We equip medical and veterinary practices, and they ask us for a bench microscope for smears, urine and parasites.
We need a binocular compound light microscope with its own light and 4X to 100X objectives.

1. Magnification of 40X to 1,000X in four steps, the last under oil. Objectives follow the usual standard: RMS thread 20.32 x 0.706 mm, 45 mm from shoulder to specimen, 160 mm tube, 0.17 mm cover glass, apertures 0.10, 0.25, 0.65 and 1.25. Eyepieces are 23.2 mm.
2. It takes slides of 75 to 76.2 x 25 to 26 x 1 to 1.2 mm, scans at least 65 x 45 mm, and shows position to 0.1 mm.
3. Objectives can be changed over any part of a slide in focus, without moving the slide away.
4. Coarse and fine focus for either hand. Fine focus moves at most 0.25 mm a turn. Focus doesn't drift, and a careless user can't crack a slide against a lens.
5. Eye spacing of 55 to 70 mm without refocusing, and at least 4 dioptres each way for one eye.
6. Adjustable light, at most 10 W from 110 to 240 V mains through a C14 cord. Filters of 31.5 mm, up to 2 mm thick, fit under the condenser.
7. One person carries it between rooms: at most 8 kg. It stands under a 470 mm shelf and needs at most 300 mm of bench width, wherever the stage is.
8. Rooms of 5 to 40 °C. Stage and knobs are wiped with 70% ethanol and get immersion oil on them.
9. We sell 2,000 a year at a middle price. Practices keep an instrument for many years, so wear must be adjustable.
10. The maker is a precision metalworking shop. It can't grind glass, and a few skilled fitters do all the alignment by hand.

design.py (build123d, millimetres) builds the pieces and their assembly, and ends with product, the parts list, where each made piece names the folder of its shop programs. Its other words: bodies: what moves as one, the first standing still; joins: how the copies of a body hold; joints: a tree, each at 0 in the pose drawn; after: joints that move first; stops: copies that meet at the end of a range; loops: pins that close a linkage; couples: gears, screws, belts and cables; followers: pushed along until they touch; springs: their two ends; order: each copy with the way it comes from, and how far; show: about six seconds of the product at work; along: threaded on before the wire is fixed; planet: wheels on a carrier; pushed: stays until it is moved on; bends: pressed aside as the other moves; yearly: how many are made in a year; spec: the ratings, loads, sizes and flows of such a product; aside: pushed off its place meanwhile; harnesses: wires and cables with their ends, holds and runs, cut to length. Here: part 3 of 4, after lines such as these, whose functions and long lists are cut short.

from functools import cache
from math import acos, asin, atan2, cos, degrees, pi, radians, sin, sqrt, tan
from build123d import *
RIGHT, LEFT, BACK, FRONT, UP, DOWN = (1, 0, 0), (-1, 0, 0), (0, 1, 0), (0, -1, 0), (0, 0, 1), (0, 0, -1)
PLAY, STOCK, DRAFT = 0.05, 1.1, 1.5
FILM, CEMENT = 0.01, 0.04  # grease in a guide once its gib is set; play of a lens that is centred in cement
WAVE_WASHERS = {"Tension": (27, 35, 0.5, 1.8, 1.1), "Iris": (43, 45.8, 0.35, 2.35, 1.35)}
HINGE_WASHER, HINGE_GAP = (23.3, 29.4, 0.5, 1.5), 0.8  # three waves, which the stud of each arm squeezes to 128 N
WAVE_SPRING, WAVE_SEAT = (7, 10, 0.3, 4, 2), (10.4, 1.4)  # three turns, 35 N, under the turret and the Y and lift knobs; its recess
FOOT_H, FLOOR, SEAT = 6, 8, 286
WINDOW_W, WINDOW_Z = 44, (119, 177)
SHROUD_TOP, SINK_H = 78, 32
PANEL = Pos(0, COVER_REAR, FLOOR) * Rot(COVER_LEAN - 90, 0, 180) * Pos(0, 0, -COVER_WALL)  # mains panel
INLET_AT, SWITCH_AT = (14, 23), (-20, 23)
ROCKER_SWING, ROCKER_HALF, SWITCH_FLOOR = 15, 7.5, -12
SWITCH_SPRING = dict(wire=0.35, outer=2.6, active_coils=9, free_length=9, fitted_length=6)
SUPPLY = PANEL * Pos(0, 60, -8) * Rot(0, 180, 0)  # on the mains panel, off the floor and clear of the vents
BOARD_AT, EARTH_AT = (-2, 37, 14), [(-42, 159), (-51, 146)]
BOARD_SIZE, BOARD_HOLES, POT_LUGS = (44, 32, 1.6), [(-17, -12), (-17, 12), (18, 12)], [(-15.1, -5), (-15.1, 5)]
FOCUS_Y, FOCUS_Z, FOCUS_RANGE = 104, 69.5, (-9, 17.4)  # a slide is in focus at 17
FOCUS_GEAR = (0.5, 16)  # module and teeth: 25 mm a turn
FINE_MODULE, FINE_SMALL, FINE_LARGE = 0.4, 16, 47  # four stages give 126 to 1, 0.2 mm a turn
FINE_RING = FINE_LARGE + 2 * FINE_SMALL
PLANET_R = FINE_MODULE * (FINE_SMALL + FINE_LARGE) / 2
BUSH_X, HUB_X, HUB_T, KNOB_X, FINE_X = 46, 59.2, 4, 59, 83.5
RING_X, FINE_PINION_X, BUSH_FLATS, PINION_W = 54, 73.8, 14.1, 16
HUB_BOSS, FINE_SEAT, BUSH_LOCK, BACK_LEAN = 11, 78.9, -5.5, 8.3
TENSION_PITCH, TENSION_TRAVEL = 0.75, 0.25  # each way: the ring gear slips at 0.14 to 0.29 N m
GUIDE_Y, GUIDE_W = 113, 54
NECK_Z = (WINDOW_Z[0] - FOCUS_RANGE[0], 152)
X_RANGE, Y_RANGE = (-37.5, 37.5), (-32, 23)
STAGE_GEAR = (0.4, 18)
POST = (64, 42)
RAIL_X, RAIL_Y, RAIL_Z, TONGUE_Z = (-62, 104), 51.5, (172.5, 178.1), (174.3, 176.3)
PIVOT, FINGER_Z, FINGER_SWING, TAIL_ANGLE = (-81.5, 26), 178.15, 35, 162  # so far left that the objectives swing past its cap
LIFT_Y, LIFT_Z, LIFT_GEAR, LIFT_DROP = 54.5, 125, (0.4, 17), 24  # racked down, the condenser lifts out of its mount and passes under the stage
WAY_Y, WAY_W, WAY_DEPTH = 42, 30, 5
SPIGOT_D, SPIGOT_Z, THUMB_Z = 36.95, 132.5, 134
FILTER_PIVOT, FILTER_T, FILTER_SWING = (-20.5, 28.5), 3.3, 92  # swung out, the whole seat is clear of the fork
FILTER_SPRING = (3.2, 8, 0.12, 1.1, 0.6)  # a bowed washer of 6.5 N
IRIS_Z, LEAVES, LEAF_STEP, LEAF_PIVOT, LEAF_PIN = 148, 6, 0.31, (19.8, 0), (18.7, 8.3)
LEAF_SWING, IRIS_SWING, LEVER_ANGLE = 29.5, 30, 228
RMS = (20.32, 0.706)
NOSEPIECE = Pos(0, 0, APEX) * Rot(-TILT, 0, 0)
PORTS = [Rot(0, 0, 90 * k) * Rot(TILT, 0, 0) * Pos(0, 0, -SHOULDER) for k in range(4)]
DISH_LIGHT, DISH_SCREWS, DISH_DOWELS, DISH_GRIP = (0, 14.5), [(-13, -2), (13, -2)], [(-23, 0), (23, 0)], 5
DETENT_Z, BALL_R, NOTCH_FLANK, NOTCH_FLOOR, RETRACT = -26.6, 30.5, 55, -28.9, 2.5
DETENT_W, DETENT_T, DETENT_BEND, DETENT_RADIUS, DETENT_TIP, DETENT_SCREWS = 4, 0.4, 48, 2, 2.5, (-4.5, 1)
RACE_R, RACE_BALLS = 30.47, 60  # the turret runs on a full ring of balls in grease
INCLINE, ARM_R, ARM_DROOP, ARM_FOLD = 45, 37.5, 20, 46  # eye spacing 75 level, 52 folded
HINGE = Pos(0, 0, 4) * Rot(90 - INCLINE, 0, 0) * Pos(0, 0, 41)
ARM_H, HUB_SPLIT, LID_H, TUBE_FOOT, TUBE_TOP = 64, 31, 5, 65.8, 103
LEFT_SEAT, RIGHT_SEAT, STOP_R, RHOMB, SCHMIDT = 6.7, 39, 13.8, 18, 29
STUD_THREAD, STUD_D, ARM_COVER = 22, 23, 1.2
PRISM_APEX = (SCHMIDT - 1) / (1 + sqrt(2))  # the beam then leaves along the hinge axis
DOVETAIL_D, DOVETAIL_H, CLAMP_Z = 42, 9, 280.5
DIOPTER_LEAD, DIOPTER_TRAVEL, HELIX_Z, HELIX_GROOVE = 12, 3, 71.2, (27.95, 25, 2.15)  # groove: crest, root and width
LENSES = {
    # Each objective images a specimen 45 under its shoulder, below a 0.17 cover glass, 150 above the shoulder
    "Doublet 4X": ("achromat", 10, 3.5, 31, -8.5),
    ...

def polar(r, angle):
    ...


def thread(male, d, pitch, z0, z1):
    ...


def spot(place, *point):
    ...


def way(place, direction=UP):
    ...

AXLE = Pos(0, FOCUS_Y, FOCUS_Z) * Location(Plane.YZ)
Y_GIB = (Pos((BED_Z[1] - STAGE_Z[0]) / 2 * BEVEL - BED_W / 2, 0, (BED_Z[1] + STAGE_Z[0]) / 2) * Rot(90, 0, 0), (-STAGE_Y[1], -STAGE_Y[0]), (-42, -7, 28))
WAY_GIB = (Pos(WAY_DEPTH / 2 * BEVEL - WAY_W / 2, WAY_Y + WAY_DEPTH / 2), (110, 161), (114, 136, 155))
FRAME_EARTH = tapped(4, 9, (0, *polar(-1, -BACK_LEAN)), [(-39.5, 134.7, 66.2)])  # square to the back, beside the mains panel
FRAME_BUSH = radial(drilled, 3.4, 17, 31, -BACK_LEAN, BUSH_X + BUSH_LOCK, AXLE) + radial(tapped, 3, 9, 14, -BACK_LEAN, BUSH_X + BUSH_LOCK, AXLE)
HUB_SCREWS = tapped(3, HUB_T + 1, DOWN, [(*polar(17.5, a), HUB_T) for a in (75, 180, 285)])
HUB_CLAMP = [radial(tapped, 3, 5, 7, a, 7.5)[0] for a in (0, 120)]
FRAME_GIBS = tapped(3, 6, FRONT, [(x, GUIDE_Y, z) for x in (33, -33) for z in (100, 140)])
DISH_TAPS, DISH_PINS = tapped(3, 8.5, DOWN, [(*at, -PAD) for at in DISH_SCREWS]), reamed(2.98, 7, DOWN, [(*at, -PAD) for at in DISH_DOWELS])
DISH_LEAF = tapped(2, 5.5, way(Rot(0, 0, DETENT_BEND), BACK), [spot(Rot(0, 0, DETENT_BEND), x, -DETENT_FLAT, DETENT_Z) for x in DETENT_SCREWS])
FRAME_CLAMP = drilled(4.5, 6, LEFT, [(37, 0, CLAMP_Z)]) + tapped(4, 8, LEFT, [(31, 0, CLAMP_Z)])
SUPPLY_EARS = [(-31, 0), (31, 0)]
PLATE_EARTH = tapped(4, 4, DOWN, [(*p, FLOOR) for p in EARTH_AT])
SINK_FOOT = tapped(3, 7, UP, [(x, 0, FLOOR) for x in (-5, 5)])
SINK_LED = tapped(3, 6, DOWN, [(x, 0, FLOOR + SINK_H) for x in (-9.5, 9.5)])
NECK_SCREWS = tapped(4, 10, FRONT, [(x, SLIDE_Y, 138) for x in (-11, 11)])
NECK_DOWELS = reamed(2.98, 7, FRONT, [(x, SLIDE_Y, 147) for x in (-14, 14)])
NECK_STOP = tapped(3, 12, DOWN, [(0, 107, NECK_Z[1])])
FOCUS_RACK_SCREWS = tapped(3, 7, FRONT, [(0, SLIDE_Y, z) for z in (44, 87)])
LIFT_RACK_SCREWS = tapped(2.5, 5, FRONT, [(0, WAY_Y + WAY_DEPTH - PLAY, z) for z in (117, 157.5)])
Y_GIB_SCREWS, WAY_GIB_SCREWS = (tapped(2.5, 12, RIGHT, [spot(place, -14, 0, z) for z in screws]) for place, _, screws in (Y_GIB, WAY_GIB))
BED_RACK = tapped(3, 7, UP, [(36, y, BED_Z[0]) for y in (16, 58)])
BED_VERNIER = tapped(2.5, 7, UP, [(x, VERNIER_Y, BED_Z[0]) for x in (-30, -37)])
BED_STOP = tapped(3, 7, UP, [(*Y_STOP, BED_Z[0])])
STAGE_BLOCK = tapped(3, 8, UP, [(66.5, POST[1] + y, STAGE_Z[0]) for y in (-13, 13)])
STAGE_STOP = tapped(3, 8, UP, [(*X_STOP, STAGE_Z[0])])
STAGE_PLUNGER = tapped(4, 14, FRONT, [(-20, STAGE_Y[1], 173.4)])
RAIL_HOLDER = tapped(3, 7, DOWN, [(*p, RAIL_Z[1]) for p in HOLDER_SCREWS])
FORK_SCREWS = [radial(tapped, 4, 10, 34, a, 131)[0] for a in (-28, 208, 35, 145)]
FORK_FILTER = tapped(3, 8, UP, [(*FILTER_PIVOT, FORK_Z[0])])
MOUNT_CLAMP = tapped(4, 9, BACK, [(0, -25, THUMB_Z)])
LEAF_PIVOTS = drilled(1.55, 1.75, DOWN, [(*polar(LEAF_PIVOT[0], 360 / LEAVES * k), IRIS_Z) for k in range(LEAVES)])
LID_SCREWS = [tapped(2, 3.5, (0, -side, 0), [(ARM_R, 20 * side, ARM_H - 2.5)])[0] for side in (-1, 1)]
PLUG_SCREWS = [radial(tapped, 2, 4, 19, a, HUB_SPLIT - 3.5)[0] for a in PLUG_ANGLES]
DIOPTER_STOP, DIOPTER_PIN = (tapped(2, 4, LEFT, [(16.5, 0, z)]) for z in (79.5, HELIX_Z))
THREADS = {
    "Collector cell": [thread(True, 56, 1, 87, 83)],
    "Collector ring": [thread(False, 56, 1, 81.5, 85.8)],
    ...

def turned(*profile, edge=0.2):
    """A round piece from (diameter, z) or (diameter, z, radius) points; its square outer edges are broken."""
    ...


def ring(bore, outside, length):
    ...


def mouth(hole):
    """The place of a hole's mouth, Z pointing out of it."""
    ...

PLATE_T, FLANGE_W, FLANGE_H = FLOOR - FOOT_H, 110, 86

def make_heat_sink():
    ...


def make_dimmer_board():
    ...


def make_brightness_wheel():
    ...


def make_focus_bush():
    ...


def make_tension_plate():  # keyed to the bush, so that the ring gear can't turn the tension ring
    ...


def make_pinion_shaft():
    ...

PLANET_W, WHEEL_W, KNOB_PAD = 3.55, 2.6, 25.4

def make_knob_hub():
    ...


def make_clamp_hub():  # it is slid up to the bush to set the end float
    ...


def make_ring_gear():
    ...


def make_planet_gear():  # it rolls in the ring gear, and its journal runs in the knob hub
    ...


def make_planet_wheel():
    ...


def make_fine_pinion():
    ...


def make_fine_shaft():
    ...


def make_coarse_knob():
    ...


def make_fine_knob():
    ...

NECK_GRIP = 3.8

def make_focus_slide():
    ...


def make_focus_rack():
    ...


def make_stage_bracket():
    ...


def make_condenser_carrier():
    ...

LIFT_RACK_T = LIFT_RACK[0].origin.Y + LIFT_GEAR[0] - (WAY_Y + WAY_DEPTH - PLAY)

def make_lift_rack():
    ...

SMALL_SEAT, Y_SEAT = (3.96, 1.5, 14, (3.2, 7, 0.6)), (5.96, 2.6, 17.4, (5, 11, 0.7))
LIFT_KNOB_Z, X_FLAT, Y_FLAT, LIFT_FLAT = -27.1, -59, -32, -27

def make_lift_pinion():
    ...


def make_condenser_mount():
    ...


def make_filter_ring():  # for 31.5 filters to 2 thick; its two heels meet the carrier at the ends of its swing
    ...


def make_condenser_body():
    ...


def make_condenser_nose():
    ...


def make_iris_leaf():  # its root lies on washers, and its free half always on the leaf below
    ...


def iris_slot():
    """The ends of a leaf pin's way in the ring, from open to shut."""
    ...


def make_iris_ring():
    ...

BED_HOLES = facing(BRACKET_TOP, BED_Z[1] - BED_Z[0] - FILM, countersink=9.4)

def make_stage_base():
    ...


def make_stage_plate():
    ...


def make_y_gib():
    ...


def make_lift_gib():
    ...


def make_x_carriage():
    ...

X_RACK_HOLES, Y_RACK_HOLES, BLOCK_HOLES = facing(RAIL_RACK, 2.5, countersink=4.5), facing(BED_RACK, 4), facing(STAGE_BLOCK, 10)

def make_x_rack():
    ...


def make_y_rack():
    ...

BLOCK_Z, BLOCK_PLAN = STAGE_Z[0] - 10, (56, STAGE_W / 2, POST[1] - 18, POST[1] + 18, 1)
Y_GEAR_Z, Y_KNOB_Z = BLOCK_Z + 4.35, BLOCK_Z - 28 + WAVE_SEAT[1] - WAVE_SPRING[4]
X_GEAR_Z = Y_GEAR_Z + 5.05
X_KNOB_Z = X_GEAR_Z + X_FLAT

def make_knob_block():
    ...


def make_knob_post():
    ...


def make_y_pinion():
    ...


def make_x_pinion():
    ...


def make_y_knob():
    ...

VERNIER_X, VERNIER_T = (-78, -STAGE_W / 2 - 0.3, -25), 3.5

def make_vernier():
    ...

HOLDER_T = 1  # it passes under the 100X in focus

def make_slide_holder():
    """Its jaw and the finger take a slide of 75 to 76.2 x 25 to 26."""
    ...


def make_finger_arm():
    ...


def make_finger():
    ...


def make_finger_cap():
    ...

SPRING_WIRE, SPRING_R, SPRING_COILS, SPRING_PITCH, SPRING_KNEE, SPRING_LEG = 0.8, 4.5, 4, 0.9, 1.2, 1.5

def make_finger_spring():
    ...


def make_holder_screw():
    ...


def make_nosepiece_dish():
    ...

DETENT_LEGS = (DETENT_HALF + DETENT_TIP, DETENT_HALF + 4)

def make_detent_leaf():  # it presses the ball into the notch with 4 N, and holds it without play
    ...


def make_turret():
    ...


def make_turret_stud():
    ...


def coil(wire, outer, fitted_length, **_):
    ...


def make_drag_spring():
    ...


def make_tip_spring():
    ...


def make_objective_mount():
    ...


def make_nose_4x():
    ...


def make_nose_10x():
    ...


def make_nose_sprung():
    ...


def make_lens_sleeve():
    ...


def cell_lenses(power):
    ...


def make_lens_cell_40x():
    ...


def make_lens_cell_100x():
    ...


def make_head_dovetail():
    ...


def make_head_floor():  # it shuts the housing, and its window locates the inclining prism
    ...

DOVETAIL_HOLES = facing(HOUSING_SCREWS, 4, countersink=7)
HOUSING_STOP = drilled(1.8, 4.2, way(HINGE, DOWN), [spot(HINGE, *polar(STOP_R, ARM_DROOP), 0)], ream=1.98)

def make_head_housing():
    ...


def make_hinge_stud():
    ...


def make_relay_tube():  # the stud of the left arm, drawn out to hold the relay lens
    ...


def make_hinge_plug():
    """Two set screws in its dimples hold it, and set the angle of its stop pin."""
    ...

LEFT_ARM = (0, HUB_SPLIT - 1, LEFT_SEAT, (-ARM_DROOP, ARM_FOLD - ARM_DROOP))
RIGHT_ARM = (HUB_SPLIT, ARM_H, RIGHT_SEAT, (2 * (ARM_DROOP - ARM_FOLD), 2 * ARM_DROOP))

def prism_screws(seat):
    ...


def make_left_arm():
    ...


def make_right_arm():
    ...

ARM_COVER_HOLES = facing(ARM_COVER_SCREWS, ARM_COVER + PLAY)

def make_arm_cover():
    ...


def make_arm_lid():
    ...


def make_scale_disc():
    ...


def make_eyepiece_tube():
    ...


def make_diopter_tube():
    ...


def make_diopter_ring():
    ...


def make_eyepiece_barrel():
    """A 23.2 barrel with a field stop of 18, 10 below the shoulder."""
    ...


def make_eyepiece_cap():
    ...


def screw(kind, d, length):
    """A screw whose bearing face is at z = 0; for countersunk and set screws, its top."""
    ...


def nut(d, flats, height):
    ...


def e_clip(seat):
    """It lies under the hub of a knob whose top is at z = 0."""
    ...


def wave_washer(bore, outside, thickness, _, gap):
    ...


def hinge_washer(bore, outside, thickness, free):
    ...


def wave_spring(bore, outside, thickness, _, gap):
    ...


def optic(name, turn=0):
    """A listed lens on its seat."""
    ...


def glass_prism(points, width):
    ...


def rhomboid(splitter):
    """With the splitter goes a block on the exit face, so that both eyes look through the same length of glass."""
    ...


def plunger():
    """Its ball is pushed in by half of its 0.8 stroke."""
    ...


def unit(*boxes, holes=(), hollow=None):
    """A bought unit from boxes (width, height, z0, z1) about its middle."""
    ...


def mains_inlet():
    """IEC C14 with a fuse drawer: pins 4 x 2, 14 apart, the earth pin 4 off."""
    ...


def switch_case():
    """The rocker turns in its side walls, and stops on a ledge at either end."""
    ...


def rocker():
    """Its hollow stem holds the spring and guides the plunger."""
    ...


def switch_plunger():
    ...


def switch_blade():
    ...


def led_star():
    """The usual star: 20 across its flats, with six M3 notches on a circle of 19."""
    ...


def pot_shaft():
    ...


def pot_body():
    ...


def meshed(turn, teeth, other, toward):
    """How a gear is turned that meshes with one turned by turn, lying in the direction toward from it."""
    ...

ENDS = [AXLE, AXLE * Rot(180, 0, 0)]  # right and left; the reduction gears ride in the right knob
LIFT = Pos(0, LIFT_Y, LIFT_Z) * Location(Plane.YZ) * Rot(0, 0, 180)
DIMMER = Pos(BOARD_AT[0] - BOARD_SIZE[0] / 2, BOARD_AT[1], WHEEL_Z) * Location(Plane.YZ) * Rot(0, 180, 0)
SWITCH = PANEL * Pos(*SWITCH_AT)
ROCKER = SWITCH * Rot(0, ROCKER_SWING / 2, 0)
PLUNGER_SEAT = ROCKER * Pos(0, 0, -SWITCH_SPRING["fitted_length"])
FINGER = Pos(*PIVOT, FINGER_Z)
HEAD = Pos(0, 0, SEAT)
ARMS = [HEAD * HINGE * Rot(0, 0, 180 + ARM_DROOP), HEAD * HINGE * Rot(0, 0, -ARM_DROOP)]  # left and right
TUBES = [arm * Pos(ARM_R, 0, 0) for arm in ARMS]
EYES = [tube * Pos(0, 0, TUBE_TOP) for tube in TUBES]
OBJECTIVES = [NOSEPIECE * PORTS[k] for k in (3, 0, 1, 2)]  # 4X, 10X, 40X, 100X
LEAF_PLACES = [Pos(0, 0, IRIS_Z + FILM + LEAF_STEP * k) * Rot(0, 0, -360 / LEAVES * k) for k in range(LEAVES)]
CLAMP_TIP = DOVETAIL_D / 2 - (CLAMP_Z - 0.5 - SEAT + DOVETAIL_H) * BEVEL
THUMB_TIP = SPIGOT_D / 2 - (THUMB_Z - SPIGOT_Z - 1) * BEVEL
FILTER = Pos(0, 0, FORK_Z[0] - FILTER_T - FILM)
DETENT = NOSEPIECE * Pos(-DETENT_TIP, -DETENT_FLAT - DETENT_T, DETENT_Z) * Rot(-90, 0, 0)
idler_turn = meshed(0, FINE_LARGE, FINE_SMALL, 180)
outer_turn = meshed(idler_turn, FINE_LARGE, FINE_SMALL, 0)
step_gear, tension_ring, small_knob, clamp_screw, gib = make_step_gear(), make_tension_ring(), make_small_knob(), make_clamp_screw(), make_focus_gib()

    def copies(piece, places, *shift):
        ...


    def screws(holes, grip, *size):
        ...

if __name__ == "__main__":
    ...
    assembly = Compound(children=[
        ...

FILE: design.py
        Pos() * make_heat_sink(),  # Heat sink-1
        *screws(SINK_FOOT, PLATE_T, "pan", 3, 8),  # Sink screw
        Pos(0, 0, FLOOR + SINK_H) * led_star(),  # LED-1
        *screws(SINK_LED, 1.6, "pan", 3, 6),  # Star screw
        SUPPLY * unit((52, 28, 0, 22), (70, 10, 0, 2), holes=[(at, 3.4) for at in SUPPLY_EARS]),  # Power supply-1
        *copies(screw("pan", 3, 6), [SUPPLY * Pos(*at, 2) for at in SUPPLY_EARS]),  # Supply screw
        *copies(ring(4.3, 8, 0.5), map(mouth, PLATE_EARTH + FRAME_EARTH)),  # Earth lock washer
        *screws(PLATE_EARTH, 1.3, "pan", 4, 6),  # Earth screw
        *screws(FRAME_EARTH, 1.3, "pan", 4, 8),  # Frame earth screw
        PANEL * Pos(*INLET_AT) * mains_inlet(),  # Mains inlet-1
        SWITCH * switch_case(),  # Switch-1
        SWITCH * switch_blade(),  # Switch blade-1
        ROCKER * rocker(),  # Switch rocker-1
        ROCKER * switch_plunger(),  # Switch plunger-1
        PLUNGER_SEAT * coil(**SWITCH_SPRING),  # Switch spring-1
        *copies(ring(3, 4.2, 8), [Pos(*p) * Pos(*BOARD_AT[:2], FOOT_H) for p in BOARD_HOLES] + [SUPPLY * Pos(*at, -8) for at in SUPPLY_EARS]),  # Standoff
        Pos(*BOARD_AT) * make_dimmer_board(),  # Dimmer board-1
        *copies(screw("pan", 3, 6), [Pos(*p, BOARD_SIZE[2]) for p in BOARD_HOLES], *BOARD_AT),  # Board screw
        DIMMER * pot_body(),  # Potentiometer-1
        DIMMER * pot_shaft(),  # Potentiometer shaft-1
        DIMMER * Pos(0, 0, 24) * make_brightness_wheel(),  # Brightness wheel-1

        *copies(make_focus_bush(), ENDS, 0, 0, BUSH_X),  # Focus bush
        ENDS[0] * Pos(0, 0, BUSH_X + TENSION_TRAVEL) * tension_ring,  # Tension ring-1
        ENDS[1] * Pos(0, 0, BUSH_X) * tension_ring,  # Tension ring-2
        ENDS[0] * Pos(0, 0, RING_X - 2.6) * wave_washer(*WAVE_WASHERS["Tension"]),  # Tension washer-1
        ENDS[0] * Pos(0, 0, RING_X - 1.5) * make_tension_plate(),  # Tension plate-1
        ENDS[0] * Pos(0, 0, RING_X) * make_ring_gear(),  # Ring gear-1
        AXLE * make_pinion_shaft(),  # Pinion shaft-1
        ENDS[0] * Pos(0, 0, HUB_X) * make_knob_hub(),  # Knob hub-1
        ENDS[1] * Pos(0, 0, HUB_X) * make_clamp_hub(),  # Clamp hub-1
        *[ENDS[1] * Pos(0, 0, HUB_X) * copy for copy in screws(HUB_CLAMP, -0.015, "set", 3, 4)],  # Hub set screw
        *copies(make_coarse_knob(), ENDS, 0, 0, KNOB_X),  # Coarse knob
        *[end * Pos(0, 0, KNOB_X) * copy for end in ENDS for copy in screws(HUB_SCREWS, KNOB_PAD - HUB_T, "pan", 3, 25)],  # Knob screw
        ENDS[0] * Pos(PLANET_R, 0, 56.5) * ring(0, 3, 26),  # Planet pin-1
        ENDS[0] * Pos(PLANET_R, 0, 55.5) * make_planet_gear(),  # Planet gear-1
        ENDS[0] * Pos(PLANET_R, 0, 63.4) * make_planet_wheel(),  # Planet wheel-1
        ENDS[0] * Pos(0, 0, 71.15) * Rot(0, 0, idler_turn) * step_gear,  # Step gear-1
        ENDS[0] * Pos(PLANET_R, 0, 74.1) * Rot(0, 0, outer_turn) * step_gear,  # Step gear-2
        ENDS[0] * Pos(0, 0, FINE_PINION_X) * Rot(0, 0, meshed(outer_turn, FINE_LARGE, FINE_SMALL, 180)) * make_fine_pinion(),  # Fine pinion-1
        ENDS[1] * Pos(0, 0, HUB_X + HUB_BOSS) * make_drag_spring(),  # Drag spring-1
        AXLE * make_fine_shaft(),  # Fine shaft-1
        *copies(make_fine_knob(), ENDS, 0, 0, FINE_X),  # Fine knob
        *copies(turned((2.5, 0), (3.5, 0), (3.5, -5), (2.5, -5), edge=0), [end * Pos(0, 0, FINE_SEAT) * Rot(180, 0, 0) for end in ENDS]),  # Knob insert
        *screws(FRAME_BUSH[1:], 10.78, "set", 3, 20),  # Bush screw
        Pos() * gib,  # Focus gib-1
        Pos(0, 0, 240) * Rot(0, 180, 0) * gib,  # Focus gib-2
        *screws(FRAME_GIBS, 7, "cap", 3, 12),  # Gib screw
        Pos() * make_focus_slide(),  # Focus slide-1
        Pos() * make_focus_rack(),  # Focus rack-1
        *screws(FOCUS_RACK_SCREWS, 8, "cap", 3, 12),  # Focus rack screw
        *screws(NECK_SCREWS, NECK_GRIP, "cap", 4, 12),  # Bracket screw
        *copies(ring(0, 3, 10), [*map(mouth, NECK_DOWELS), *[NOSEPIECE * mouth(hole) for hole in DISH_PINS]], 0, 0, -6),  # Dowel
        Pos() * make_stage_bracket(),  # Stage bracket-1
        *screws(NECK_STOP, WINDOW_Z[1] - FOCUS_RANGE[1] - NECK_Z[1] - 3, "cap", 3, 12),  # Focus stop screw
        mouth(NECK_STOP[0]) * nut(3, 5.5, 2.4),  # Focus stop nut-1

        LIFT * make_lift_pinion(),  # Lift pinion-1
        LIFT * Pos(0, 0, LIFT_KNOB_Z) * wave_spring(*WAVE_SPRING),  # Lift washer-1
        LIFT * Pos(0, 0, LIFT_KNOB_Z) * small_knob,  # Small knob-2
        Pos() * make_condenser_carrier(),  # Condenser carrier-1
        Pos() * make_lift_rack(),  # Lift rack-1
        *screws(LIFT_RACK_SCREWS[:1], LIFT_RACK_T - PLAY, "sunk", 2.5, 8),  # Lift rack screw
        *screws(LIFT_RACK_SCREWS[1:], LIFT_RACK_T, "pan", 2.5, 8),  # Lift stop screw
        WAY_GIB[0] * make_lift_gib(),  # Lift gib-1
        *screws(WAY_GIB_SCREWS, -2.39, "set", 2.5, 10),  # Lift gib screw
        FILTER * make_filter_ring(),  # Filter ring-1
        FILTER * Pos(*FILTER_PIVOT) * Rot(180, 0, 0) * wave_washer(*FILTER_SPRING),  # Filter washer-1
        *screws(FORK_FILTER, FILM + FILTER_T + FILTER_SPRING[4], "pan", 3, 10),  # Filter screw
        Pos() * make_condenser_mount(),  # Condenser mount-1
        *screws(FORK_SCREWS, -1, "set", 4, 8),  # Mount screw
        Pos(0, -THUMB_TIP, THUMB_Z) * Rot(90, 0, 0) * clamp_screw,  # Clamp screw-2
        Pos() * make_condenser_body(),  # Condenser body-1
        *copies(ring(0, 1.5, 4), map(mouth, LEAF_PIVOTS), 0, 0, -1.75),  # Leaf pivot
        *copies(make_iris_leaf(), LEAF_PLACES),  # Iris leaf
        *copies(ring(1.6, 3, 0.3), [place * Pos(*LEAF_PIVOT, -LEAF_STEP * (k - i)) for k, place in enumerate(LEAF_PLACES) for i in range(k)]),  # Leaf washer
        *copies(ring(0, 1.5, 4), LEAF_PLACES, *LEAF_PIN),  # Leaf pin
        Pos(0, 0, 150.25) * make_iris_ring(),  # Iris ring-1
        Pos(0, 0, 151.25) * wave_washer(*WAVE_WASHERS["Iris"]),  # Iris washer-1
        Pos() * make_condenser_nose(),  # Condenser nose-1
        Pos() * optic("Condenser lens", 180),  # Condenser lens-1
        Pos() * optic("Condenser top lens", 180),  # Condenser top lens-1

        Pos() * make_stage_base(),  # Stage base-1
        *screws(BED_HOLES, -0.22, "sunk", 4, 12),  # Stage screw
        *screws(BED_STOP, 0, "cap", 3, 8),  # Y stop screw
        Pos() * make_y_rack(),  # Y rack-1
        *screws(BED_RACK, 4, "pan", 3, 8),  # Y rack screw
        Pos() * make_vernier(),  # Vernier-1
        *screws(BED_VERNIER, VERNIER_T, "pan", 2.5, 8),  # Vernier screw
        Pos() * make_stage_plate(),  # Stage plate-1
        Y_GIB[0] * make_y_gib(),  # Y gib-1
        *screws(Y_GIB_SCREWS, -2.39, "set", 2.5, 10),  # Y gib screw
        Pos() * make_knob_block(),  # Knob block-1
        *screws(STAGE_BLOCK, 10, "pan", 3, 16),  # Block screw
        Pos(*POST, BLOCK_Z) * make_knob_post(),  # Knob post-1
        Pos(*POST, Y_GEAR_Z) * make_y_pinion(),  # Y pinion-1
        Pos(*POST, Y_KNOB_Z) * wave_spring(*WAVE_SPRING),  # Y washer-1
        Pos(*POST, Y_KNOB_Z) * make_y_knob(),  # Y knob-1
        Pos(*POST, X_GEAR_Z) * make_x_pinion(),  # X pinion-1
        Pos(*POST, X_KNOB_Z) * small_knob,  # Small knob-1
        Pos(*POST, Y_KNOB_Z) * e_clip(Y_SEAT),  # Y clip-1
        *copies(e_clip(SMALL_SEAT), [Pos(*POST, X_KNOB_Z), LIFT * Pos(0, 0, LIFT_KNOB_Z)]),  # Knob clip
        Pos() * make_x_carriage(),  # X carriage-1
        Pos() * make_x_rack(),  # X rack-1
        *screws(X_RACK_HOLES, 0, "sunk", 2, 5),  # X rack screw
        *screws(STAGE_STOP, -0.55, "set", 3, 10),  # X stop screw
        mouth(STAGE_PLUNGER[0]) * Pos(0, 0, -1.6) * plunger(),  # X plunger-1
        Pos(0, 0, RAIL_Z[1]) * make_slide_holder(),  # Slide holder-1
        *copies(make_holder_screw(), map(mouth, RAIL_HOLDER), 0, 0, HOLDER_T),  # Holder screw
        FINGER * Pos(0, 0, 0.95) * make_finger_arm(),  # Finger arm-1
        FINGER * make_finger(),  # Finger-1
        FINGER * ring(0, 4, 12),  # Finger pin-1
        FINGER * Pos(0, 0, 4.2) * make_finger_spring(),  # Finger spring-1
        FINGER * Pos(0, 0, 3) * make_finger_cap(),  # Finger cap-1

        NOSEPIECE * make_nosepiece_dish(),  # Nosepiece dish-1
        *[NOSEPIECE * copy for copy in screws(DISH_TAPS, DISH_GRIP, "cap", 3, 12)],  # Dish screw
        DETENT * make_detent_leaf(),  # Detent leaf-1
        *[NOSEPIECE * copy for copy in screws(DISH_LEAF, DETENT_T, "pan", 2, 5)],  # Detent screw
        NOSEPIECE * Pos(0, -BALL_R, DETENT_Z) * Sphere(2),  # Detent ball-1
        *copies(Sphere(1.5), [NOSEPIECE * place for place in PolarLocations(RACE_R, RACE_BALLS)], 0, 0, -31.5),  # Race ball
        NOSEPIECE * make_turret(),  # Turret-1
        NOSEPIECE * Pos(0, 0, -50.1) * wave_spring(*WAVE_SPRING),  # Turret washer-1
        NOSEPIECE * Pos(0, 0, -43.4) * make_turret_stud(),  # Turret stud-1
        *copies(make_objective_mount(), OBJECTIVES),  # Objective mount
        OBJECTIVES[0] * make_nose_4x(),  # Nose 4X-1
        OBJECTIVES[1] * make_nose_10x(),  # Nose 10X-1
        *copies(make_nose_sprung(), OBJECTIVES[2:]),  # Nose sprung
        *copies(make_lens_sleeve(), OBJECTIVES[2:]),  # Lens sleeve
        OBJECTIVES[2] * make_lens_cell_40x(),  # Lens cell 40X-1
        OBJECTIVES[3] * make_lens_cell_100x(),  # Lens cell 100X-1
        *copies(make_tip_spring(), OBJECTIVES[2:], 0, 0, -14),  # Tip spring
        OBJECTIVES[0] * optic("Doublet 4X"),  # Doublet 4X-1
        OBJECTIVES[1] * optic("Doublet 10X"),  # Doublet 10X-1
        OBJECTIVES[1] * optic("Rear doublet 10X"),  # Rear doublet 10X-1
        OBJECTIVES[2] * optic("Front lens 40X"),  # Front lens 40X-1
        OBJECTIVES[2] * optic("Middle doublet 40X"),  # Middle doublet 40X-1
        OBJECTIVES[2] * optic("Rear doublet 40X"),  # Rear doublet 40X-1
        OBJECTIVES[3] * optic("Front lens 100X"),  # Front lens 100X-1
        OBJECTIVES[3] * optic("Middle doublet 100X"),  # Middle doublet 100X-1
        OBJECTIVES[3] * optic("Rear doublet 100X"),  # Rear doublet 100X-1

        Pos(CLAMP_TIP, 0, CLAMP_Z) * Rot(0, 90, 0) * clamp_screw,  # Clamp screw-1
        HEAD * make_head_dovetail(),  # Head dovetail-1
        HEAD * optic("Tube lens", 180),  # Tube lens-1
        HEAD * Pos(0, 0, 3) * make_head_floor(),  # Head floor-1
        HEAD * Pos(0, -PRISM_APEX, 3) * Rot(0, 0, 90) * glass_prism([(0, 0), (SCHMIDT, 0), polar(SCHMIDT, 90 - INCLINE)], RHOMB),  # Inclining prism-1
        HEAD * make_head_housing(),  # Head housing-1
        *[HEAD * copy for copy in screws(DOVETAIL_HOLES, -0.14, "sunk", 3, 10)],  # Head screw
        *copies(ring(0, 2, 5), [HEAD * mouth(HOUSING_STOP[0]), ARMS[1] * Pos(-STOP_R, 0, HUB_SPLIT)], 0, 0, -3.5),  # Hinge stop pin
        ARMS[0] * make_left_arm(),  # Left arm-1
        ARMS[1] * make_right_arm(),  # Right arm-1
        ARMS[0] * Pos(0, 0, HUB_SPLIT) * make_hinge_plug(),  # Hinge plug-1
        *[ARMS[0] * copy for copy in screws(PLUG_SCREWS, -0.3, "set", 2, 5)],  # Plug screw
        ARMS[0] * make_relay_tube(),  # Relay tube-1
        ARMS[0] * optic("Relay lens", 180),  # Relay lens-1
        ARMS[1] * Pos(0, 0, HUB_SPLIT) * make_hinge_stud(),  # Hinge stud-1
        *copies(hinge_washer(*HINGE_WASHER), [ARMS[0], ARMS[1] * Pos(0, 0, HUB_SPLIT)], 0, 0, 4),  # Hinge washer
        ARMS[0] * Pos(0, 0, LEFT_SEAT) * rhomboid(splitter=True),  # Splitter prism-1
        ARMS[1] * Pos(0, 0, RIGHT_SEAT) * rhomboid(splitter=False),  # Rhomboid prism-1
        *copies(make_arm_lid(), ARMS),  # Arm lid
        *[arm * copy for arm in ARMS for copy in screws(LID_SCREWS, -0.2, "set", 2, 5)],  # Lid screw
        *[arm * screws([h], 10 + RHOMB / 2 - abs(h["at"][1]), "set", 3, 10)[0] for arm, seat in zip(ARMS, (LEFT_SEAT, RIGHT_SEAT)) for h in prism_screws(seat)],  # Prism screw
        *copies(make_arm_cover(), ARMS),  # Arm cover
        *[arm * copy for arm in ARMS for copy in screws(ARM_COVER_HOLES, 0, "pan", 1.6, 4)],  # Arm cover screw
        ARMS[1] * Pos(0, 0, ARM_H) * make_scale_disc(),  # Scale disc-1
        TUBES[0] * make_diopter_tube(),  # Diopter tube-1
        TUBES[0] * make_diopter_ring(),  # Diopter ring-1
        *[TUBES[0] * copy for copy in screws(DIOPTER_STOP, -0.4, "set", 2, 5)],  # Diopter stop screw
        *[TUBES[0] * copy for copy in screws(DIOPTER_PIN, -0.8, "set", 2, 3)],  # Diopter pin screw
        TUBES[1] * make_eyepiece_tube(),  # Eyepiece tube-1
        *copies(make_eyepiece_barrel(), EYES),  # Eyepiece barrel
        *copies(optic("Field lens"), EYES),  # Field lens
        *copies(optic("Eye lens"), EYES),  # Eye lens
        *copies(make_eyepiece_cap(), EYES),  # Eyepiece cap
    ])


def made(material, finish, *names, **more):
    return {name: dict(folder=name.lower().replace(" ", "_"), material=material, finish=finish, threads=THREADS.get(name, []), **more) for name in names}


def optics(**kinds):
    return {name.replace("_", " "): dict(bought=kind, finish="clear", material="glass") for name, kind in kinds.items()}


def each(count, *names):
    return [f"{name}-{k + 1}" for name in names for k in range(count)]


def joint(name, kind, on, at, axis, span=None, **more):
    """A joint moves the body of its own name."""
    return dict(name=name, type=kind, on=on, moves=name, at=at, axis=axis, **({"range": span} if span else {}), **more)


def rate(module, teeth):
    """Millimetres of rack for a degree of the pinion."""
    return pi * module * teeth / 360


def put(side, travel, *batches):
    return [{"put": [batch] if isinstance(batch, str) else batch, "from": side, "travel": travel} for batch in batches]

def clip_on(copy, place, shift):
    """An E-clip goes into the hollow of its knob and is pushed across into its groove."""
    return {"put": [copy], "path": [way(place, (-shift, 0, 0)), way(place, (0, 0, -30))]}


def group(name, first, *steps):
    return {"group": name, "steps": [{"put": [first]}, *steps]}


def act(name, move, grip, at, by, *curve, hold="Frame-1"):
    return {"act": name, "joint": move, "from": curve[0][0], "to": curve[-1][0], "grip": grip, "at": at, "hold": hold, "by": by, "curve": curve, "source": "worked"}


def panel_end(on, x, y, depth):
    return dict(on=on, by="spade 4.8", at=spot(PANEL, x, y, -depth), out=way(PANEL, DOWN))


def supply_end(x, y, out, **more):
    return dict(on="Power supply-1", by="lead", at=spot(SUPPLY, x, y, 16), out=way(SUPPLY, out), **more)


def earth_end(on, hole, out):
    return dict(on=on, by="ring M4", at=spot(mouth(hole), 0, 0, 0.5), out=out, row=way(mouth(hole)))


def port_thread(place, d, pitch, z0, z1):
    return {**thread(False, d, pitch, z0, z1), "from": spot(place, 0, 0, z0), "to": spot(place, 0, 0, z1)}


THREADS.update({
    "Turret": [port_thread(port, *RMS, 0, 5) for port in PORTS],
    "Knob block": [port_thread(Pos(*POST, BLOCK_Z), 10, 0.75, 0, 4.2)],
    "Head housing": [port_thread(HINGE, STUD_THREAD, 0.75, 0, -5.5)],
    "Frame": [port_thread(mouth(FRAME_CLAMP[1]), 4, 0.7, 0, -8)],
    "Condenser mount": [port_thread(mouth(MOUNT_CLAMP[0]), 4, 0.7, 0, -6.5)],
    "X carriage": [port_thread(mouth(hole), 3, 0.5, 0, -5.6) for hole in RAIL_HOLDER],
})
WHITE, BLACK, BLUE, ANODISED = "#ecece8 paint", "#262626 paint", "#2e3f74 plastic", "#1f1f1f anodise"
FOCUS_AT, TURRET_UP, TURRET_DOWN, EYE_WAY = (0, FOCUS_Y, FOCUS_Z), way(NOSEPIECE), way(NOSEPIECE, DOWN), way(HINGE)
STAGE_RATIO = FINE_LARGE / FINE_SMALL
SWITCH_KIND = "snap-in rocker switch 250 V 6 A, operating force 4 N; its compression spring: wire {wire}, outer {outer}, {active_coils} coils, free length {free_length}, 1.5 N/mm".format(**SWITCH_SPRING)
SWITCH_PARTS = {"Switch": ("black plastic", "plastic", 2.8), "Switch rocker": ("black plastic", "plastic", 0.8), "Switch plunger": ("white plastic", "acetal (POM)", 0.03),
                "Switch spring": ("steel", "spring steel", 0.06), "Switch blade": ("brass", "brass", 0.3)}
SPRUNG = ((1, "40X"), (2, "100X"))
CARRIER = each(1, "Condenser carrier", "Lift rack", "Lift rack screw", "Lift stop screw", "Condenser mount", "Filter washer", "Filter screw") + each(4, "Mount screw")
LEAF_WASHERS = [[f"Leaf washer-{k * (k - 1) // 2 + i + 1}" for i in range(k)] for k in range(LEAVES)]
FOCUS_TURN, TENSION_TURN = [end / rate(*FOCUS_GEAR) for end in FOCUS_RANGE], 360 * TENSION_TRAVEL / TENSION_PITCH

product = {
    "name": "Binocular compound microscope",
    "yearly": 2000,
    "pieces": {
        **made("aluminium A356", WHITE, "Frame", "Stage bracket", "Condenser carrier"),
        **made("aluminium A380", WHITE, "Head housing"),
        **made("aluminium A380", BLACK, "Left arm", "Right arm", "Arm lid"),
        **made("ABS V0", BLUE, "Rear cover"),
        **made("ABS", BLUE, "Lamp shroud", "Fine knob"),
        **made("ABS", "#222222 plastic", "Coarse knob", "Y knob", "Small knob", "Brightness wheel", "Scale disc", "Arm cover", "Filter ring"),
        **made("acetal (POM)", "white plastic", "Step gear"),
        **made("PA6", "white plastic", "Ring gear"),
        **made("rubber NBR", "black rubber", "Foot"),
        **made("aluminium 6061-T6", ANODISED, "Stage plate", "Knob block", "Knob post", "Focus slide", "Tension ring", "Heat sink", "Collector cell", "Collector ring", "Condenser mount",
               "Condenser body", "Condenser nose", "Nosepiece dish", "Eyepiece tube", "Diopter ring", "Eyepiece barrel", "Eyepiece cap", "Stage base", "Vernier"),
        **made("brass C360", "brass", "Focus bush", "Knob hub", "Fine pinion", "Focus gib", "Focus rack", "Lift rack", "Y pinion", "Hinge stud", "Diopter tube", "Clamp hub", "Planet wheel", "Lift gib"),
        **made("brass C360", "blackened brass", "X carriage", "Y rack", "Y gib", "Hinge plug", "Head dovetail", "Relay tube"),
        **made("brass C360", "chrome", "Turret", "Objective mount", "Nose 4X", "Nose 10X", "Nose sprung", "Clamp screw", "Holder screw", "Finger cap"),
        **made("brass C360", "nickel", "X rack"),
        **made("stainless steel 303", "stainless steel", "Pinion shaft", "Lift pinion", "Lens sleeve", "Lens cell 40X", "Lens cell 100X", "Turret stud", "Planet gear"),
        **made("stainless steel 420", "stainless steel", "X pinion"),
        **made("free-cutting steel 11SMnPb30", "blackened steel", "Fine shaft"),
        **made("stainless steel 304", "stainless steel", "Slide holder", "Finger arm", "Tension plate"),
        **made("stainless spring steel 301", "stainless steel", "Finger", "Detent leaf"),
        **made("steel DC01", "blackened steel", "Iris leaf", "Head floor"),
        **made("spring steel", "blackened steel", "Iris ring"),
        **made("steel DC01", BLACK, "Bottom plate", "Plate stiffener"),
        **made("spring steel", "steel", "Tip spring", "Drag spring", "Finger spring"),
        **made("soda-lime glass", "clear", "Diffuser"),
        **made("PC", "black plastic", "Nameplate"),
        **made("FR4", "green", "Dimmer board"),
        **optics(Collector_lens="collector lens 44", Inclining_prism="Schmidt prism, 45 degrees", Splitter_prism=f"rhomboid prism {RHOMB} with cemented 50:50 splitter and path block",
                 Rhomboid_prism=f"rhomboid prism {RHOMB}", **{name: f"{kind} lens {d}, f {focal}" for name, (kind, d, _, focal, _) in LENSES.items()}),
        "LED": dict(bought="white LED 3 W 700 mA on a 20 mm star", finish="white plastic", material="aluminium", grams=2),
        "Power supply": dict(bought="enclosed power supply 100-240 V to 5 V 1 A, with leads", finish="black plastic", material="plastic", grams=60),
        "Mains inlet": dict(bought="IEC C14 snap-in inlet with fuse 1.5 A 250 V", finish="black plastic", material="plastic", grams=16),
        **{name: dict(bought=SWITCH_KIND, finish=finish, material=material, grams=grams) for name, (finish, material, grams) in SWITCH_PARTS.items()},
        **{name: dict(bought="potentiometer 9 mm, 1k linear, 6 mm flatted shaft", finish="grey plastic", material="plastic", grams=2) for name in ("Potentiometer", "Potentiometer shaft")},
        **{name: {"bought": kind} for kind, names in {
            "ISO7045 M4x12": ["Front foot screw"], "ISO7045 M4x10": ["Plate screw"], "ISO7045 M4x8": ["Rear foot screw", "Frame earth screw"], "ISO7045 M4x6": ["Earth screw"],
            "ISO7045 M3x6": ["Cover screw", "Board screw", "Supply screw", "Star screw"], "ISO7045 M3x8": ["Sink screw", "Y rack screw"], "ISO7045 M3x16": ["Block screw"],
            "ISO7045 M2.5x8": ["Lift stop screw", "Vernier screw"], "ISO4762 M3x8": ["Y stop screw"], "ISO4762 M3x35": ["Collector screw"],
            "ISO4762 M3x12": ["Gib screw", "Focus rack screw", "Focus stop screw", "Dish screw"], "ISO4762 M4x12": ["Bracket screw"], "ISO10642 M2.5x8": ["Lift rack screw"],
            "ISO7045 M3x25": ["Knob screw"], "ISO7045 M3x10": ["Filter screw"], "ISO7045 M2x5": ["Detent screw"], "ISO7045 M1.6x4": ["Arm cover screw"],
            "ISO4026 M3x4": ["Hub set screw"], "ISO4026 M3x20": ["Bush screw"], "ISO4026 M2.5x10": ["Y gib screw", "Lift gib screw"], "INSERT M2.5x5": ["Knob insert"],
            "ISO2338 3x26": ["Planet pin"], "ISO2338 3x10": ["Dowel"], "DIN6799 3.2": ["Knob clip"], "DIN6799 5": ["Y clip"],
            "ISO10642 M4x12": ["Stage screw"], "ISO10642 M3x10": ["Head screw"], "ISO10642 M2x5": ["X rack screw"], "ISO4026 M4x8": ["Mount screw"], "ISO4026 M3x10": ["X stop screw"],
            "ISO4026 M2x5": ["Lid screw", "Diopter stop screw", "Plug screw"], "ISO4026 M2x3": ["Diopter pin screw"], "ISO4032 M3": ["Focus stop nut"], "STANDOFF M3x8": ["Standoff"],
            "ISO2338 1.5x4": ["Leaf pivot", "Leaf pin"], "ISO2338 4x12": ["Finger pin"], "BALL 4": ["Detent ball"], "BALL 3": ["Race ball"],
            "CLINCH M3": ["Plate nut"], "CLINCH M4": ["Earth nut", "Foot nut"]}.items() for name in names},
        **{f"{name} washer": dict(bought=f"wave spring washer {bore} x {d} x {t}, three waves, free height {free}", finish="steel", material="spring steel",
                                  grams=round((d * d - bore * bore) * t / 162, 2), flexible=True) for name, (bore, d, t, free, _) in WAVE_WASHERS.items()},
        **{f"{name} washer": dict(bought="wave spring washer {} x {} x {}, three turns with flat shim ends, free height {}, 35 N at {}".format(*WAVE_SPRING), finish="steel",
                                  material="spring steel", grams=0.4, flexible=True) for name in ("Lift", "Y", "Turret")},
        "Hinge washer": dict(bought="wave spring washer {} x {} x {}, three waves, free height {}, 128 N at {}".format(*HINGE_WASHER, HINGE_GAP), finish="steel", material="spring steel", grams=1, flexible=True),
        "Filter washer": dict(bought="wave spring washer {} x {} x {}, one bow, free height {}, 6.5 N at {}".format(*FILTER_SPRING), finish="steel", material="spring steel", grams=0.04, flexible=True),
        "Leaf washer": dict(bought="shim washer 1.6 x 3 x 0.3", finish="blackened steel", material="steel", grams=0.012),
        "Hinge stop pin": dict(bought="hardened dowel pin 2 x 5, ISO 8734", finish="steel", material="steel", grams=0.12),
        "Prism screw": dict(bought="set screw M3 x 10 with nylon tip", finish="blackened steel", material="steel", grams=0.4, threads=[thread(True, 3, 0.5, 0, -10)]),
        "X plunger": dict(bought="spring plunger M4 x 9 with acetal ball, 8.5 to 14 N", finish="blackened steel", material="steel", grams=0.6, threads=[thread(True, 4, 0.7, 0, -9)]),
        "Earth lock washer": dict(bought="serrated lock washer DIN 6798 A4.3", finish="zinc steel", material="steel", grams=0.2),
    },
    "bodies": {
        "stand": ["Frame-1"],
        "power": each(1, "Switch rocker", "Switch spring"), "switch plunger": ["Switch plunger-1"],
        "brightness": each(1, "Potentiometer shaft", "Brightness wheel"),
        "coarse": ["Ring gear-1"],
        "pinion": each(1, "Pinion shaft", "Knob hub", "Clamp hub", "Drag spring") + each(2, "Coarse knob", "Hub set screw") + each(6, "Knob screw"),
        "tension": ["Tension ring-1"],
        "inner planet": each(1, "Planet gear", "Planet wheel", "Planet pin"), "idler": ["Step gear-1"], "outer planet": ["Step gear-2"],
        "fine": each(1, "Fine shaft", "Fine pinion") + each(2, "Fine knob", "Knob insert"),
        "focus": each(1, "Stage bracket", "Focus slide", "Focus rack", "Focus stop screw", "Focus stop nut", "Stage base", "Y stop screw", "Y rack", "Vernier", "Lift gib")
        + each(2, "Focus rack screw", "Bracket screw", "Dowel", "Y rack screw", "Vernier screw") + each(3, "Lift gib screw") + each(4, "Stage screw"),
        "lift knob": ["Lift pinion-1", "Lift washer-1", "Small knob-2", "Knob clip-2"],
        "condenser": CARRIER + each(1, "Condenser body", "Condenser nose", "Condenser lens", "Condenser top lens", "Iris washer") + each(LEAVES, "Leaf pivot") + sum(LEAF_WASHERS, ["Clamp screw-2"]),
        "filter": ["Filter ring-1"],
        "iris": ["Iris ring-1"],
        **{f"leaf {k}": [f"Iris leaf-{k}", f"Leaf pin-{k}"] for k in range(1, LEAVES + 1)},
        "stage y": each(1, "Stage plate", "Knob block", "Knob post", "X stop screw", "X plunger", "Y gib") + each(2, "Block screw") + each(3, "Y gib screw"),
        "y knob": each(1, "Y pinion", "Y knob", "Y washer", "Y clip"),
        "x knob": each(1, "X pinion", "Small knob", "Knob clip"),
        "stage x": each(1, "X carriage", "X rack", "Slide holder", "Finger arm", "Finger spring") + each(2, "X rack screw", "Holder screw"),
        "finger": each(1, "Finger", "Finger pin", "Finger cap"),
        "turret": each(1, "Turret", "Nose 4X", "Nose 10X", "Doublet 4X", "Doublet 10X", "Rear doublet 10X") + each(2, "Nose sprung", "Tip spring") + each(4, "Objective mount"),
        "detent": ["Detent ball-1"],
        **{f"tip {power}": [f"Lens sleeve-{k}", *each(1, f"Lens cell {power}", *cell_lenses(power))] for k, power in SPRUNG},
        "head clamp": ["Clamp screw-1"],
        "head": each(1, "Head housing", "Head dovetail", "Head floor", "Tube lens", "Inclining prism", "Hinge stop pin", "Relay tube", "Relay lens", "Hinge washer") + each(4, "Head screw"),
        "left arm": each(1, "Left arm", "Hinge plug", "Hinge stud", "Splitter prism", "Arm lid", "Arm cover", "Diopter tube") + each(2, "Lid screw", "Prism screw", "Plug screw")
        + each(4, "Arm cover screw") + ["Hinge stop pin-2", "Hinge washer-2"],
        "right arm": each(1, "Right arm", "Rhomboid prism", "Scale disc", "Eyepiece tube") + ["Arm lid-2", "Arm cover-2", "Lid screw-3", "Lid screw-4", "Prism screw-3", "Prism screw-4"]
        + each(8, "Arm cover screw")[4:],
        "diopter": each(1, "Diopter ring", "Diopter stop screw", "Diopter pin screw"),
        **{f"eyepiece {k}": [f"{name}-{k}" for name in ("Eyepiece barrel", "Field lens", "Eye lens", "Eyepiece cap")] for k in (1, 2)},
    },
    "joins": [
        *[[f"{a}-1", f"{b}-1", "glue"] for a, b in (
            ("Nameplate", "Frame"), ("Diffuser", "Collector cell"), ("Collector lens", "Collector cell"), ("Condenser lens", "Condenser nose"), ("Condenser top lens", "Condenser nose"), ("Doublet 4X", "Nose 4X"),
            ("Doublet 10X", "Nose 10X"), ("Rear doublet 10X", "Nose 10X"), ("Tube lens", "Head dovetail"), ("Inclining prism", "Head dovetail"), ("Splitter prism", "Left arm"),
            ("Rhomboid prism", "Right arm"), ("Scale disc", "Right arm"), ("Relay lens", "Relay tube"))],
        *[[f"{a}-1", f"{b}-1", "press"] for a, b in (("Brightness wheel", "Potentiometer shaft"), ("Y knob", "Y pinion"), ("Small knob", "X pinion"), ("Finger pin", "Finger cap"), ("Hinge stop pin", "Head housing"),
                                                    ("Knob hub", "Pinion shaft"), ("Planet pin", "Planet gear"), ("Planet wheel", "Planet gear"))],
        *[join for k, power in SPRUNG for join in (
            [f"Knob insert-{k}", f"Fine knob-{k}", "press"], [f"Dowel-{k}", "Stage bracket-1", "press"], [f"Dowel-{k + 2}", "Nosepiece dish-1", "press"],
            *[[f"{kind} lens-{k}", f"Eyepiece barrel-{k}", "glue"] for kind in ("Field", "Eye")], *[[copy, f"Lens cell {power}-1", "glue"] for copy in each(1, *cell_lenses(power))])],
        *[[nose, f"Objective mount-{k + 1}", "glue"] for k, nose in enumerate(each(1, "Nose 4X", "Nose 10X") + each(2, "Nose sprung"))],
        *[join for k in range(1, LEAVES + 1) for join in ([f"Leaf pivot-{k}", "Condenser body-1", "glue"], [f"Leaf pin-{k}", f"Iris leaf-{k}", "weld"])],
        *[[copy, "Bottom plate-1", "press"] for copy in each(5, "Standoff") + each(4, "Plate nut") + each(2, "Earth nut", "Foot nut")],
        *[[f"{a}-1", f"{b}-1", "glue"] for a, b in (  # thread locker
            ("Relay tube", "Head housing"), ("Hinge stud", "Hinge plug"), ("Filter screw", "Condenser carrier"), ("Diopter pin screw", "Diopter ring"), ("Diopter stop screw", "Diopter ring"),
            ("Turret stud", "Nosepiece dish"), ("Knob post", "Knob block"), ("X stop screw", "Stage plate"), ("X plunger", "Stage plate"))],
        *[[copy, host, "glue"] for name, host in (("Y gib screw", "Stage plate-1"), ("Lift gib screw", "Stage bracket-1")) for copy in each(3, name)],
        *[[f"Rear foot screw-{k}", f"Foot nut-{k}", "glue"] for k in (1, 2)], ["Focus bush-2", "Frame-1", "glue"],
        ["Fine pinion-1", "Fine shaft-1", "press"], ["Small knob-2", "Lift pinion-1", "press"], ["Hinge stop pin-2", "Hinge plug-1", "press"],
        ["Diopter tube-1", "Arm lid-1", "press"], ["Eyepiece tube-1", "Arm lid-2", "press"],
        ["Finger arm-1", "Slide holder-1", "weld"], ["Finger pin-1", "Finger-1", "weld"], ["Detent ball-1", "Detent leaf-1", "weld"], ["Plate stiffener-1", "Bottom plate-1", "weld"],
        ["Mains inlet-1", "Bottom plate-1", "snap"], ["Switch-1", "Bottom plate-1", "snap"], ["Potentiometer-1", "Dimmer board-1", "solder"],
    ],
    "joints": [
        joint("power", "hinge", "stand", spot(SWITCH), way(SWITCH, FRONT), [0, ROCKER_SWING], holds_by=["Switch plunger-1", "Switch blade-1"]),
        joint("switch plunger", "slide", "power", spot(PLUNGER_SEAT, 0, 0, -1), way(ROCKER), [0, 0.6]),
        joint("brightness", "hinge", "stand", spot(DIMMER), LEFT, [-140, 140], holds_by=["Potentiometer shaft-1", "Potentiometer-1"]),
        # The coarse knobs and the pinion run in the bushes. Their turn is that of the ring gear plus their turn within it, and the two share one stroke
        joint("coarse", "hinge", "stand", spot(ENDS[0], 0, 0, RING_X + 0.6), RIGHT, FOCUS_TURN, holds_by=["Tension plate-1", "Ring gear-1"]),
        joint("pinion", "hinge", "coarse", FOCUS_AT, RIGHT, FOCUS_TURN),
        joint("tension", "screw", "stand", spot(ENDS[0], 0, 0, BUSH_X + 2), RIGHT, [-TENSION_TURN, TENSION_TURN], pitch=TENSION_PITCH, holds_by=["Tension washer-1", "Tension ring-1"]),
        joint("inner planet", "hinge", "pinion", spot(ENDS[0], PLANET_R, 0, 62), RIGHT),
        joint("outer planet", "hinge", "inner planet", spot(ENDS[0], PLANET_R, 0, 72), RIGHT),  # it runs on the planet pin, and its turn is counted from that
        joint("fine", "hinge", "pinion", FOCUS_AT, RIGHT, holds_by=["Drag spring-1", "Fine knob-2"]),
        joint("idler", "hinge", "fine", spot(ENDS[0], 0, 0, 70), RIGHT),  # it runs on the fine shaft, and its turn is counted from that
        joint("focus", "slide", "stand", (0, GUIDE_Y + 4, 120), UP, FOCUS_RANGE),
        joint("lift knob", "hinge", "focus", spot(LIFT), RIGHT, [0, LIFT_DROP / rate(*LIFT_GEAR)], holds_by=["Lift washer-1", "Stage bracket-1"]),
        joint("condenser", "slide", "focus", (0, WAY_Y + 2, 135), UP, [-LIFT_DROP, 0]),
        joint("iris", "hinge", "condenser", (0, 0, 150.75), UP, [0, IRIS_SWING], holds_by=["Iris washer-1", "Iris ring-1"]),
        joint("filter", "hinge", "condenser", spot(FILTER, *FILTER_PIVOT, 1), DOWN, [0, FILTER_SWING], holds_by=["Filter washer-1", "Filter ring-1"]),
        *[joint(f"leaf {k + 1}", "hinge", "condenser", spot(place, *LEAF_PIVOT, 0.15), UP) for k, place in enumerate(LEAF_PLACES)],
        joint("stage y", "slide", "focus", (0, 0, 165), BACK, Y_RANGE),
        joint("y knob", "hinge", "stage y", (*POST, 140), UP, [end / rate(*STAGE_GEAR) for end in Y_RANGE], holds_by=["Y washer-1", "Knob post-1"]),
        joint("x knob", "hinge", "stage y", (*POST, 166), DOWN, [end / rate(*STAGE_GEAR) for end in X_RANGE]),
        joint("stage x", "slide", "stage y", (0, RAIL_Y, 175), RIGHT, X_RANGE, holds_by=["X plunger-1", "X carriage-1"]),
        joint("finger", "hinge", "stage x", spot(FINGER, 0, 0, 2), DOWN, [0, FINGER_SWING]),
        joint("turret", "hinge", "stand", spot(NOSEPIECE, 0, 0, -46), TURRET_UP, holds_by=["Detent ball-1", "Turret-1"]),
        joint("detent", "hinge", "stand", spot(DETENT, DETENT_LEGS[0], 0, DETENT_T / 2), TURRET_DOWN, [0, 3], flexes="Detent leaf-1"),
        *[joint(f"tip {power}", "slide", "turret", spot(place, 0, 0, -25), way(place), [0, RETRACT]) for power, place in zip(("40X", "100X"), OBJECTIVES[2:])],
        joint("head clamp", "screw", "stand", (28, 0, CLAMP_Z), RIGHT, [0, 27 * 360], pitch=0.7, comes_out=True),
        joint("head", "hinge", "stand", (0, 0, CLAMP_Z), UP, after={"head clamp": 90}, holds_by=["Clamp screw-1", "Head dovetail-1"]),  # it also lifts off
        joint("left arm", "hinge", "head", spot(ARMS[0], 0, 0, 2), EYE_WAY, LEFT_ARM[3], holds_by=["Hinge washer-1", "Left arm-1"]),
        joint("right arm", "hinge", "left arm", spot(ARMS[1], 0, 0, HUB_SPLIT + 2), EYE_WAY, RIGHT_ARM[3], holds_by=["Hinge washer-2", "Right arm-1"]),
        joint("diopter", "screw", "left arm", spot(TUBES[0], 0, 0, 72), EYE_WAY, [side * 360 * DIOPTER_TRAVEL / DIOPTER_LEAD for side in (-1, 1)], pitch=DIOPTER_LEAD),
        *[joint(f"eyepiece {k + 1}", "slide", on, spot(EYES[k], 0, 0, -7), EYE_WAY, [0, 20], loose=True) for k, on in enumerate(("diopter", "right arm"))],
    ],
    "stops": [{"joint": name, "at": at, "between": pair} for name, ends, *pair in (
        ("power", [0, ROCKER_SWING], "Switch rocker-1", "Switch-1"),
        ("focus", FOCUS_RANGE[:1], "Stage bracket-1", "Frame-1"), ("focus", FOCUS_RANGE[1:], "Focus stop screw-1", "Frame-1"),
        ("condenser", [-LIFT_DROP], "Lift stop screw-1", "Stage bracket-1"), ("condenser", [0], "Condenser carrier-1", "Stage base-1"),
        ("tension", [-TENSION_TURN], "Tension ring-1", "Frame-1"), ("tension", [TENSION_TURN], "Tension ring-1", "Focus bush-1"),
        ("iris", [0, IRIS_SWING], "Iris ring-1", "Condenser body-1"), ("finger", [0, FINGER_SWING], "Finger-1", "Slide holder-1"), ("filter", [0, FILTER_SWING], "Filter ring-1", "Condenser carrier-1"),
        ("stage y", Y_RANGE, "Stage plate-1", "Y stop screw-1"), ("stage x", X_RANGE, "X carriage-1", "X stop screw-1"),
        ("tip 40X", [0], "Lens sleeve-1", "Nose sprung-1"), ("tip 40X", [RETRACT], "Lens sleeve-1", "Objective mount-3"),
        ("tip 100X", [0], "Lens sleeve-2", "Nose sprung-2"), ("tip 100X", [RETRACT], "Lens sleeve-2", "Objective mount-4"),
        ("left arm", LEFT_ARM[3], "Left arm-1", "Hinge stop pin-1"), ("right arm", RIGHT_ARM[3], "Right arm-1", "Hinge stop pin-2"),
        ("diopter", [side * 360 * DIOPTER_TRAVEL / DIOPTER_LEAD for side in (-1, 1)], "Diopter stop screw-1", "Diopter tube-1")) for at in ends],
    "loops": [{"between": ["iris", f"leaf {k + 1}"], "type": "slot", "at": (*spot(place, *LEAF_PIN)[:2], 150.75), "axis": UP, "along": way(place, (iris_slot()[1] - iris_slot()[0]).normalized())}
              for k, place in enumerate(LEAF_PLACES)],
    "couples": [
        {"follows": "inner planet", "drive": "pinion", "ratio": -FINE_RING / FINE_SMALL, "between": ["Planet gear-1", "Ring gear-1"], "planet": True},
        {"follows": "idler", "drive": "inner planet", "ratio": STAGE_RATIO ** 3 - STAGE_RATIO, "between": ["Step gear-1", "Planet wheel-1"], "planet": True},
        {"follows": "outer planet", "drive": "idler", "ratio": 1 / STAGE_RATIO, "between": ["Step gear-2", "Step gear-1"], "planet": True},
        {"follows": "fine", "drive": "outer planet", "ratio": -STAGE_RATIO ** 3 / (STAGE_RATIO ** 2 - 1), "between": ["Fine pinion-1", "Step gear-2"], "planet": True},
        {"follows": "condenser", "drive": "lift knob", "ratio": -rate(*LIFT_GEAR), "between": ["Lift rack-1", "Lift pinion-1"]},
        {"follows": "stage y", "drive": "y knob", "ratio": rate(*STAGE_GEAR), "between": ["Y rack-1", "Y pinion-1"]},
        {"follows": "stage x", "drive": "x knob", "ratio": rate(*STAGE_GEAR), "between": ["X rack-1", "X pinion-1"]},
    ],
    "bends": [["Tension washer-1", "Tension ring-1"]],
    "followers": [{"joint": "focus", "between": ["Focus rack-1", "Pinion shaft-1"], "pushed": True}, {"joint": "detent", "between": ["Detent ball-1", "Turret-1"], "toward": -1},
                  {"joint": "switch plunger", "between": ["Switch plunger-1", "Switch blade-1"], "toward": -1}],
    "springs": [
        {"copy": "Switch spring-1", "from": ["power", spot(ROCKER)], "to": ["switch plunger", spot(PLUNGER_SEAT)]},
        {"copy": "Drag spring-1", "from": ["pinion", spot(ENDS[1], 0, 0, HUB_X + HUB_BOSS)], "to": ["fine", spot(ENDS[1], 0, 0, FINE_SEAT)]},
        {"copy": "Finger spring-1", "from": ["stage x", spot(FINGER, SPRING_R, -SPRING_KNEE, 1.95)], "to": ["finger", spot(FINGER, SPRING_R, SPRING_KNEE, 10.05)]},
        *[{"copy": f"Tip spring-{k + 1}", "from": ["turret", spot(OBJECTIVES[k + 2], 0, 0, -2)], "to": [f"tip {power}", spot(OBJECTIVES[k + 2], 0, 0, -14)]} for k, power in enumerate(("40X", "100X"))],
    ],
    "order": [
        {"put": ["Frame-1"]},
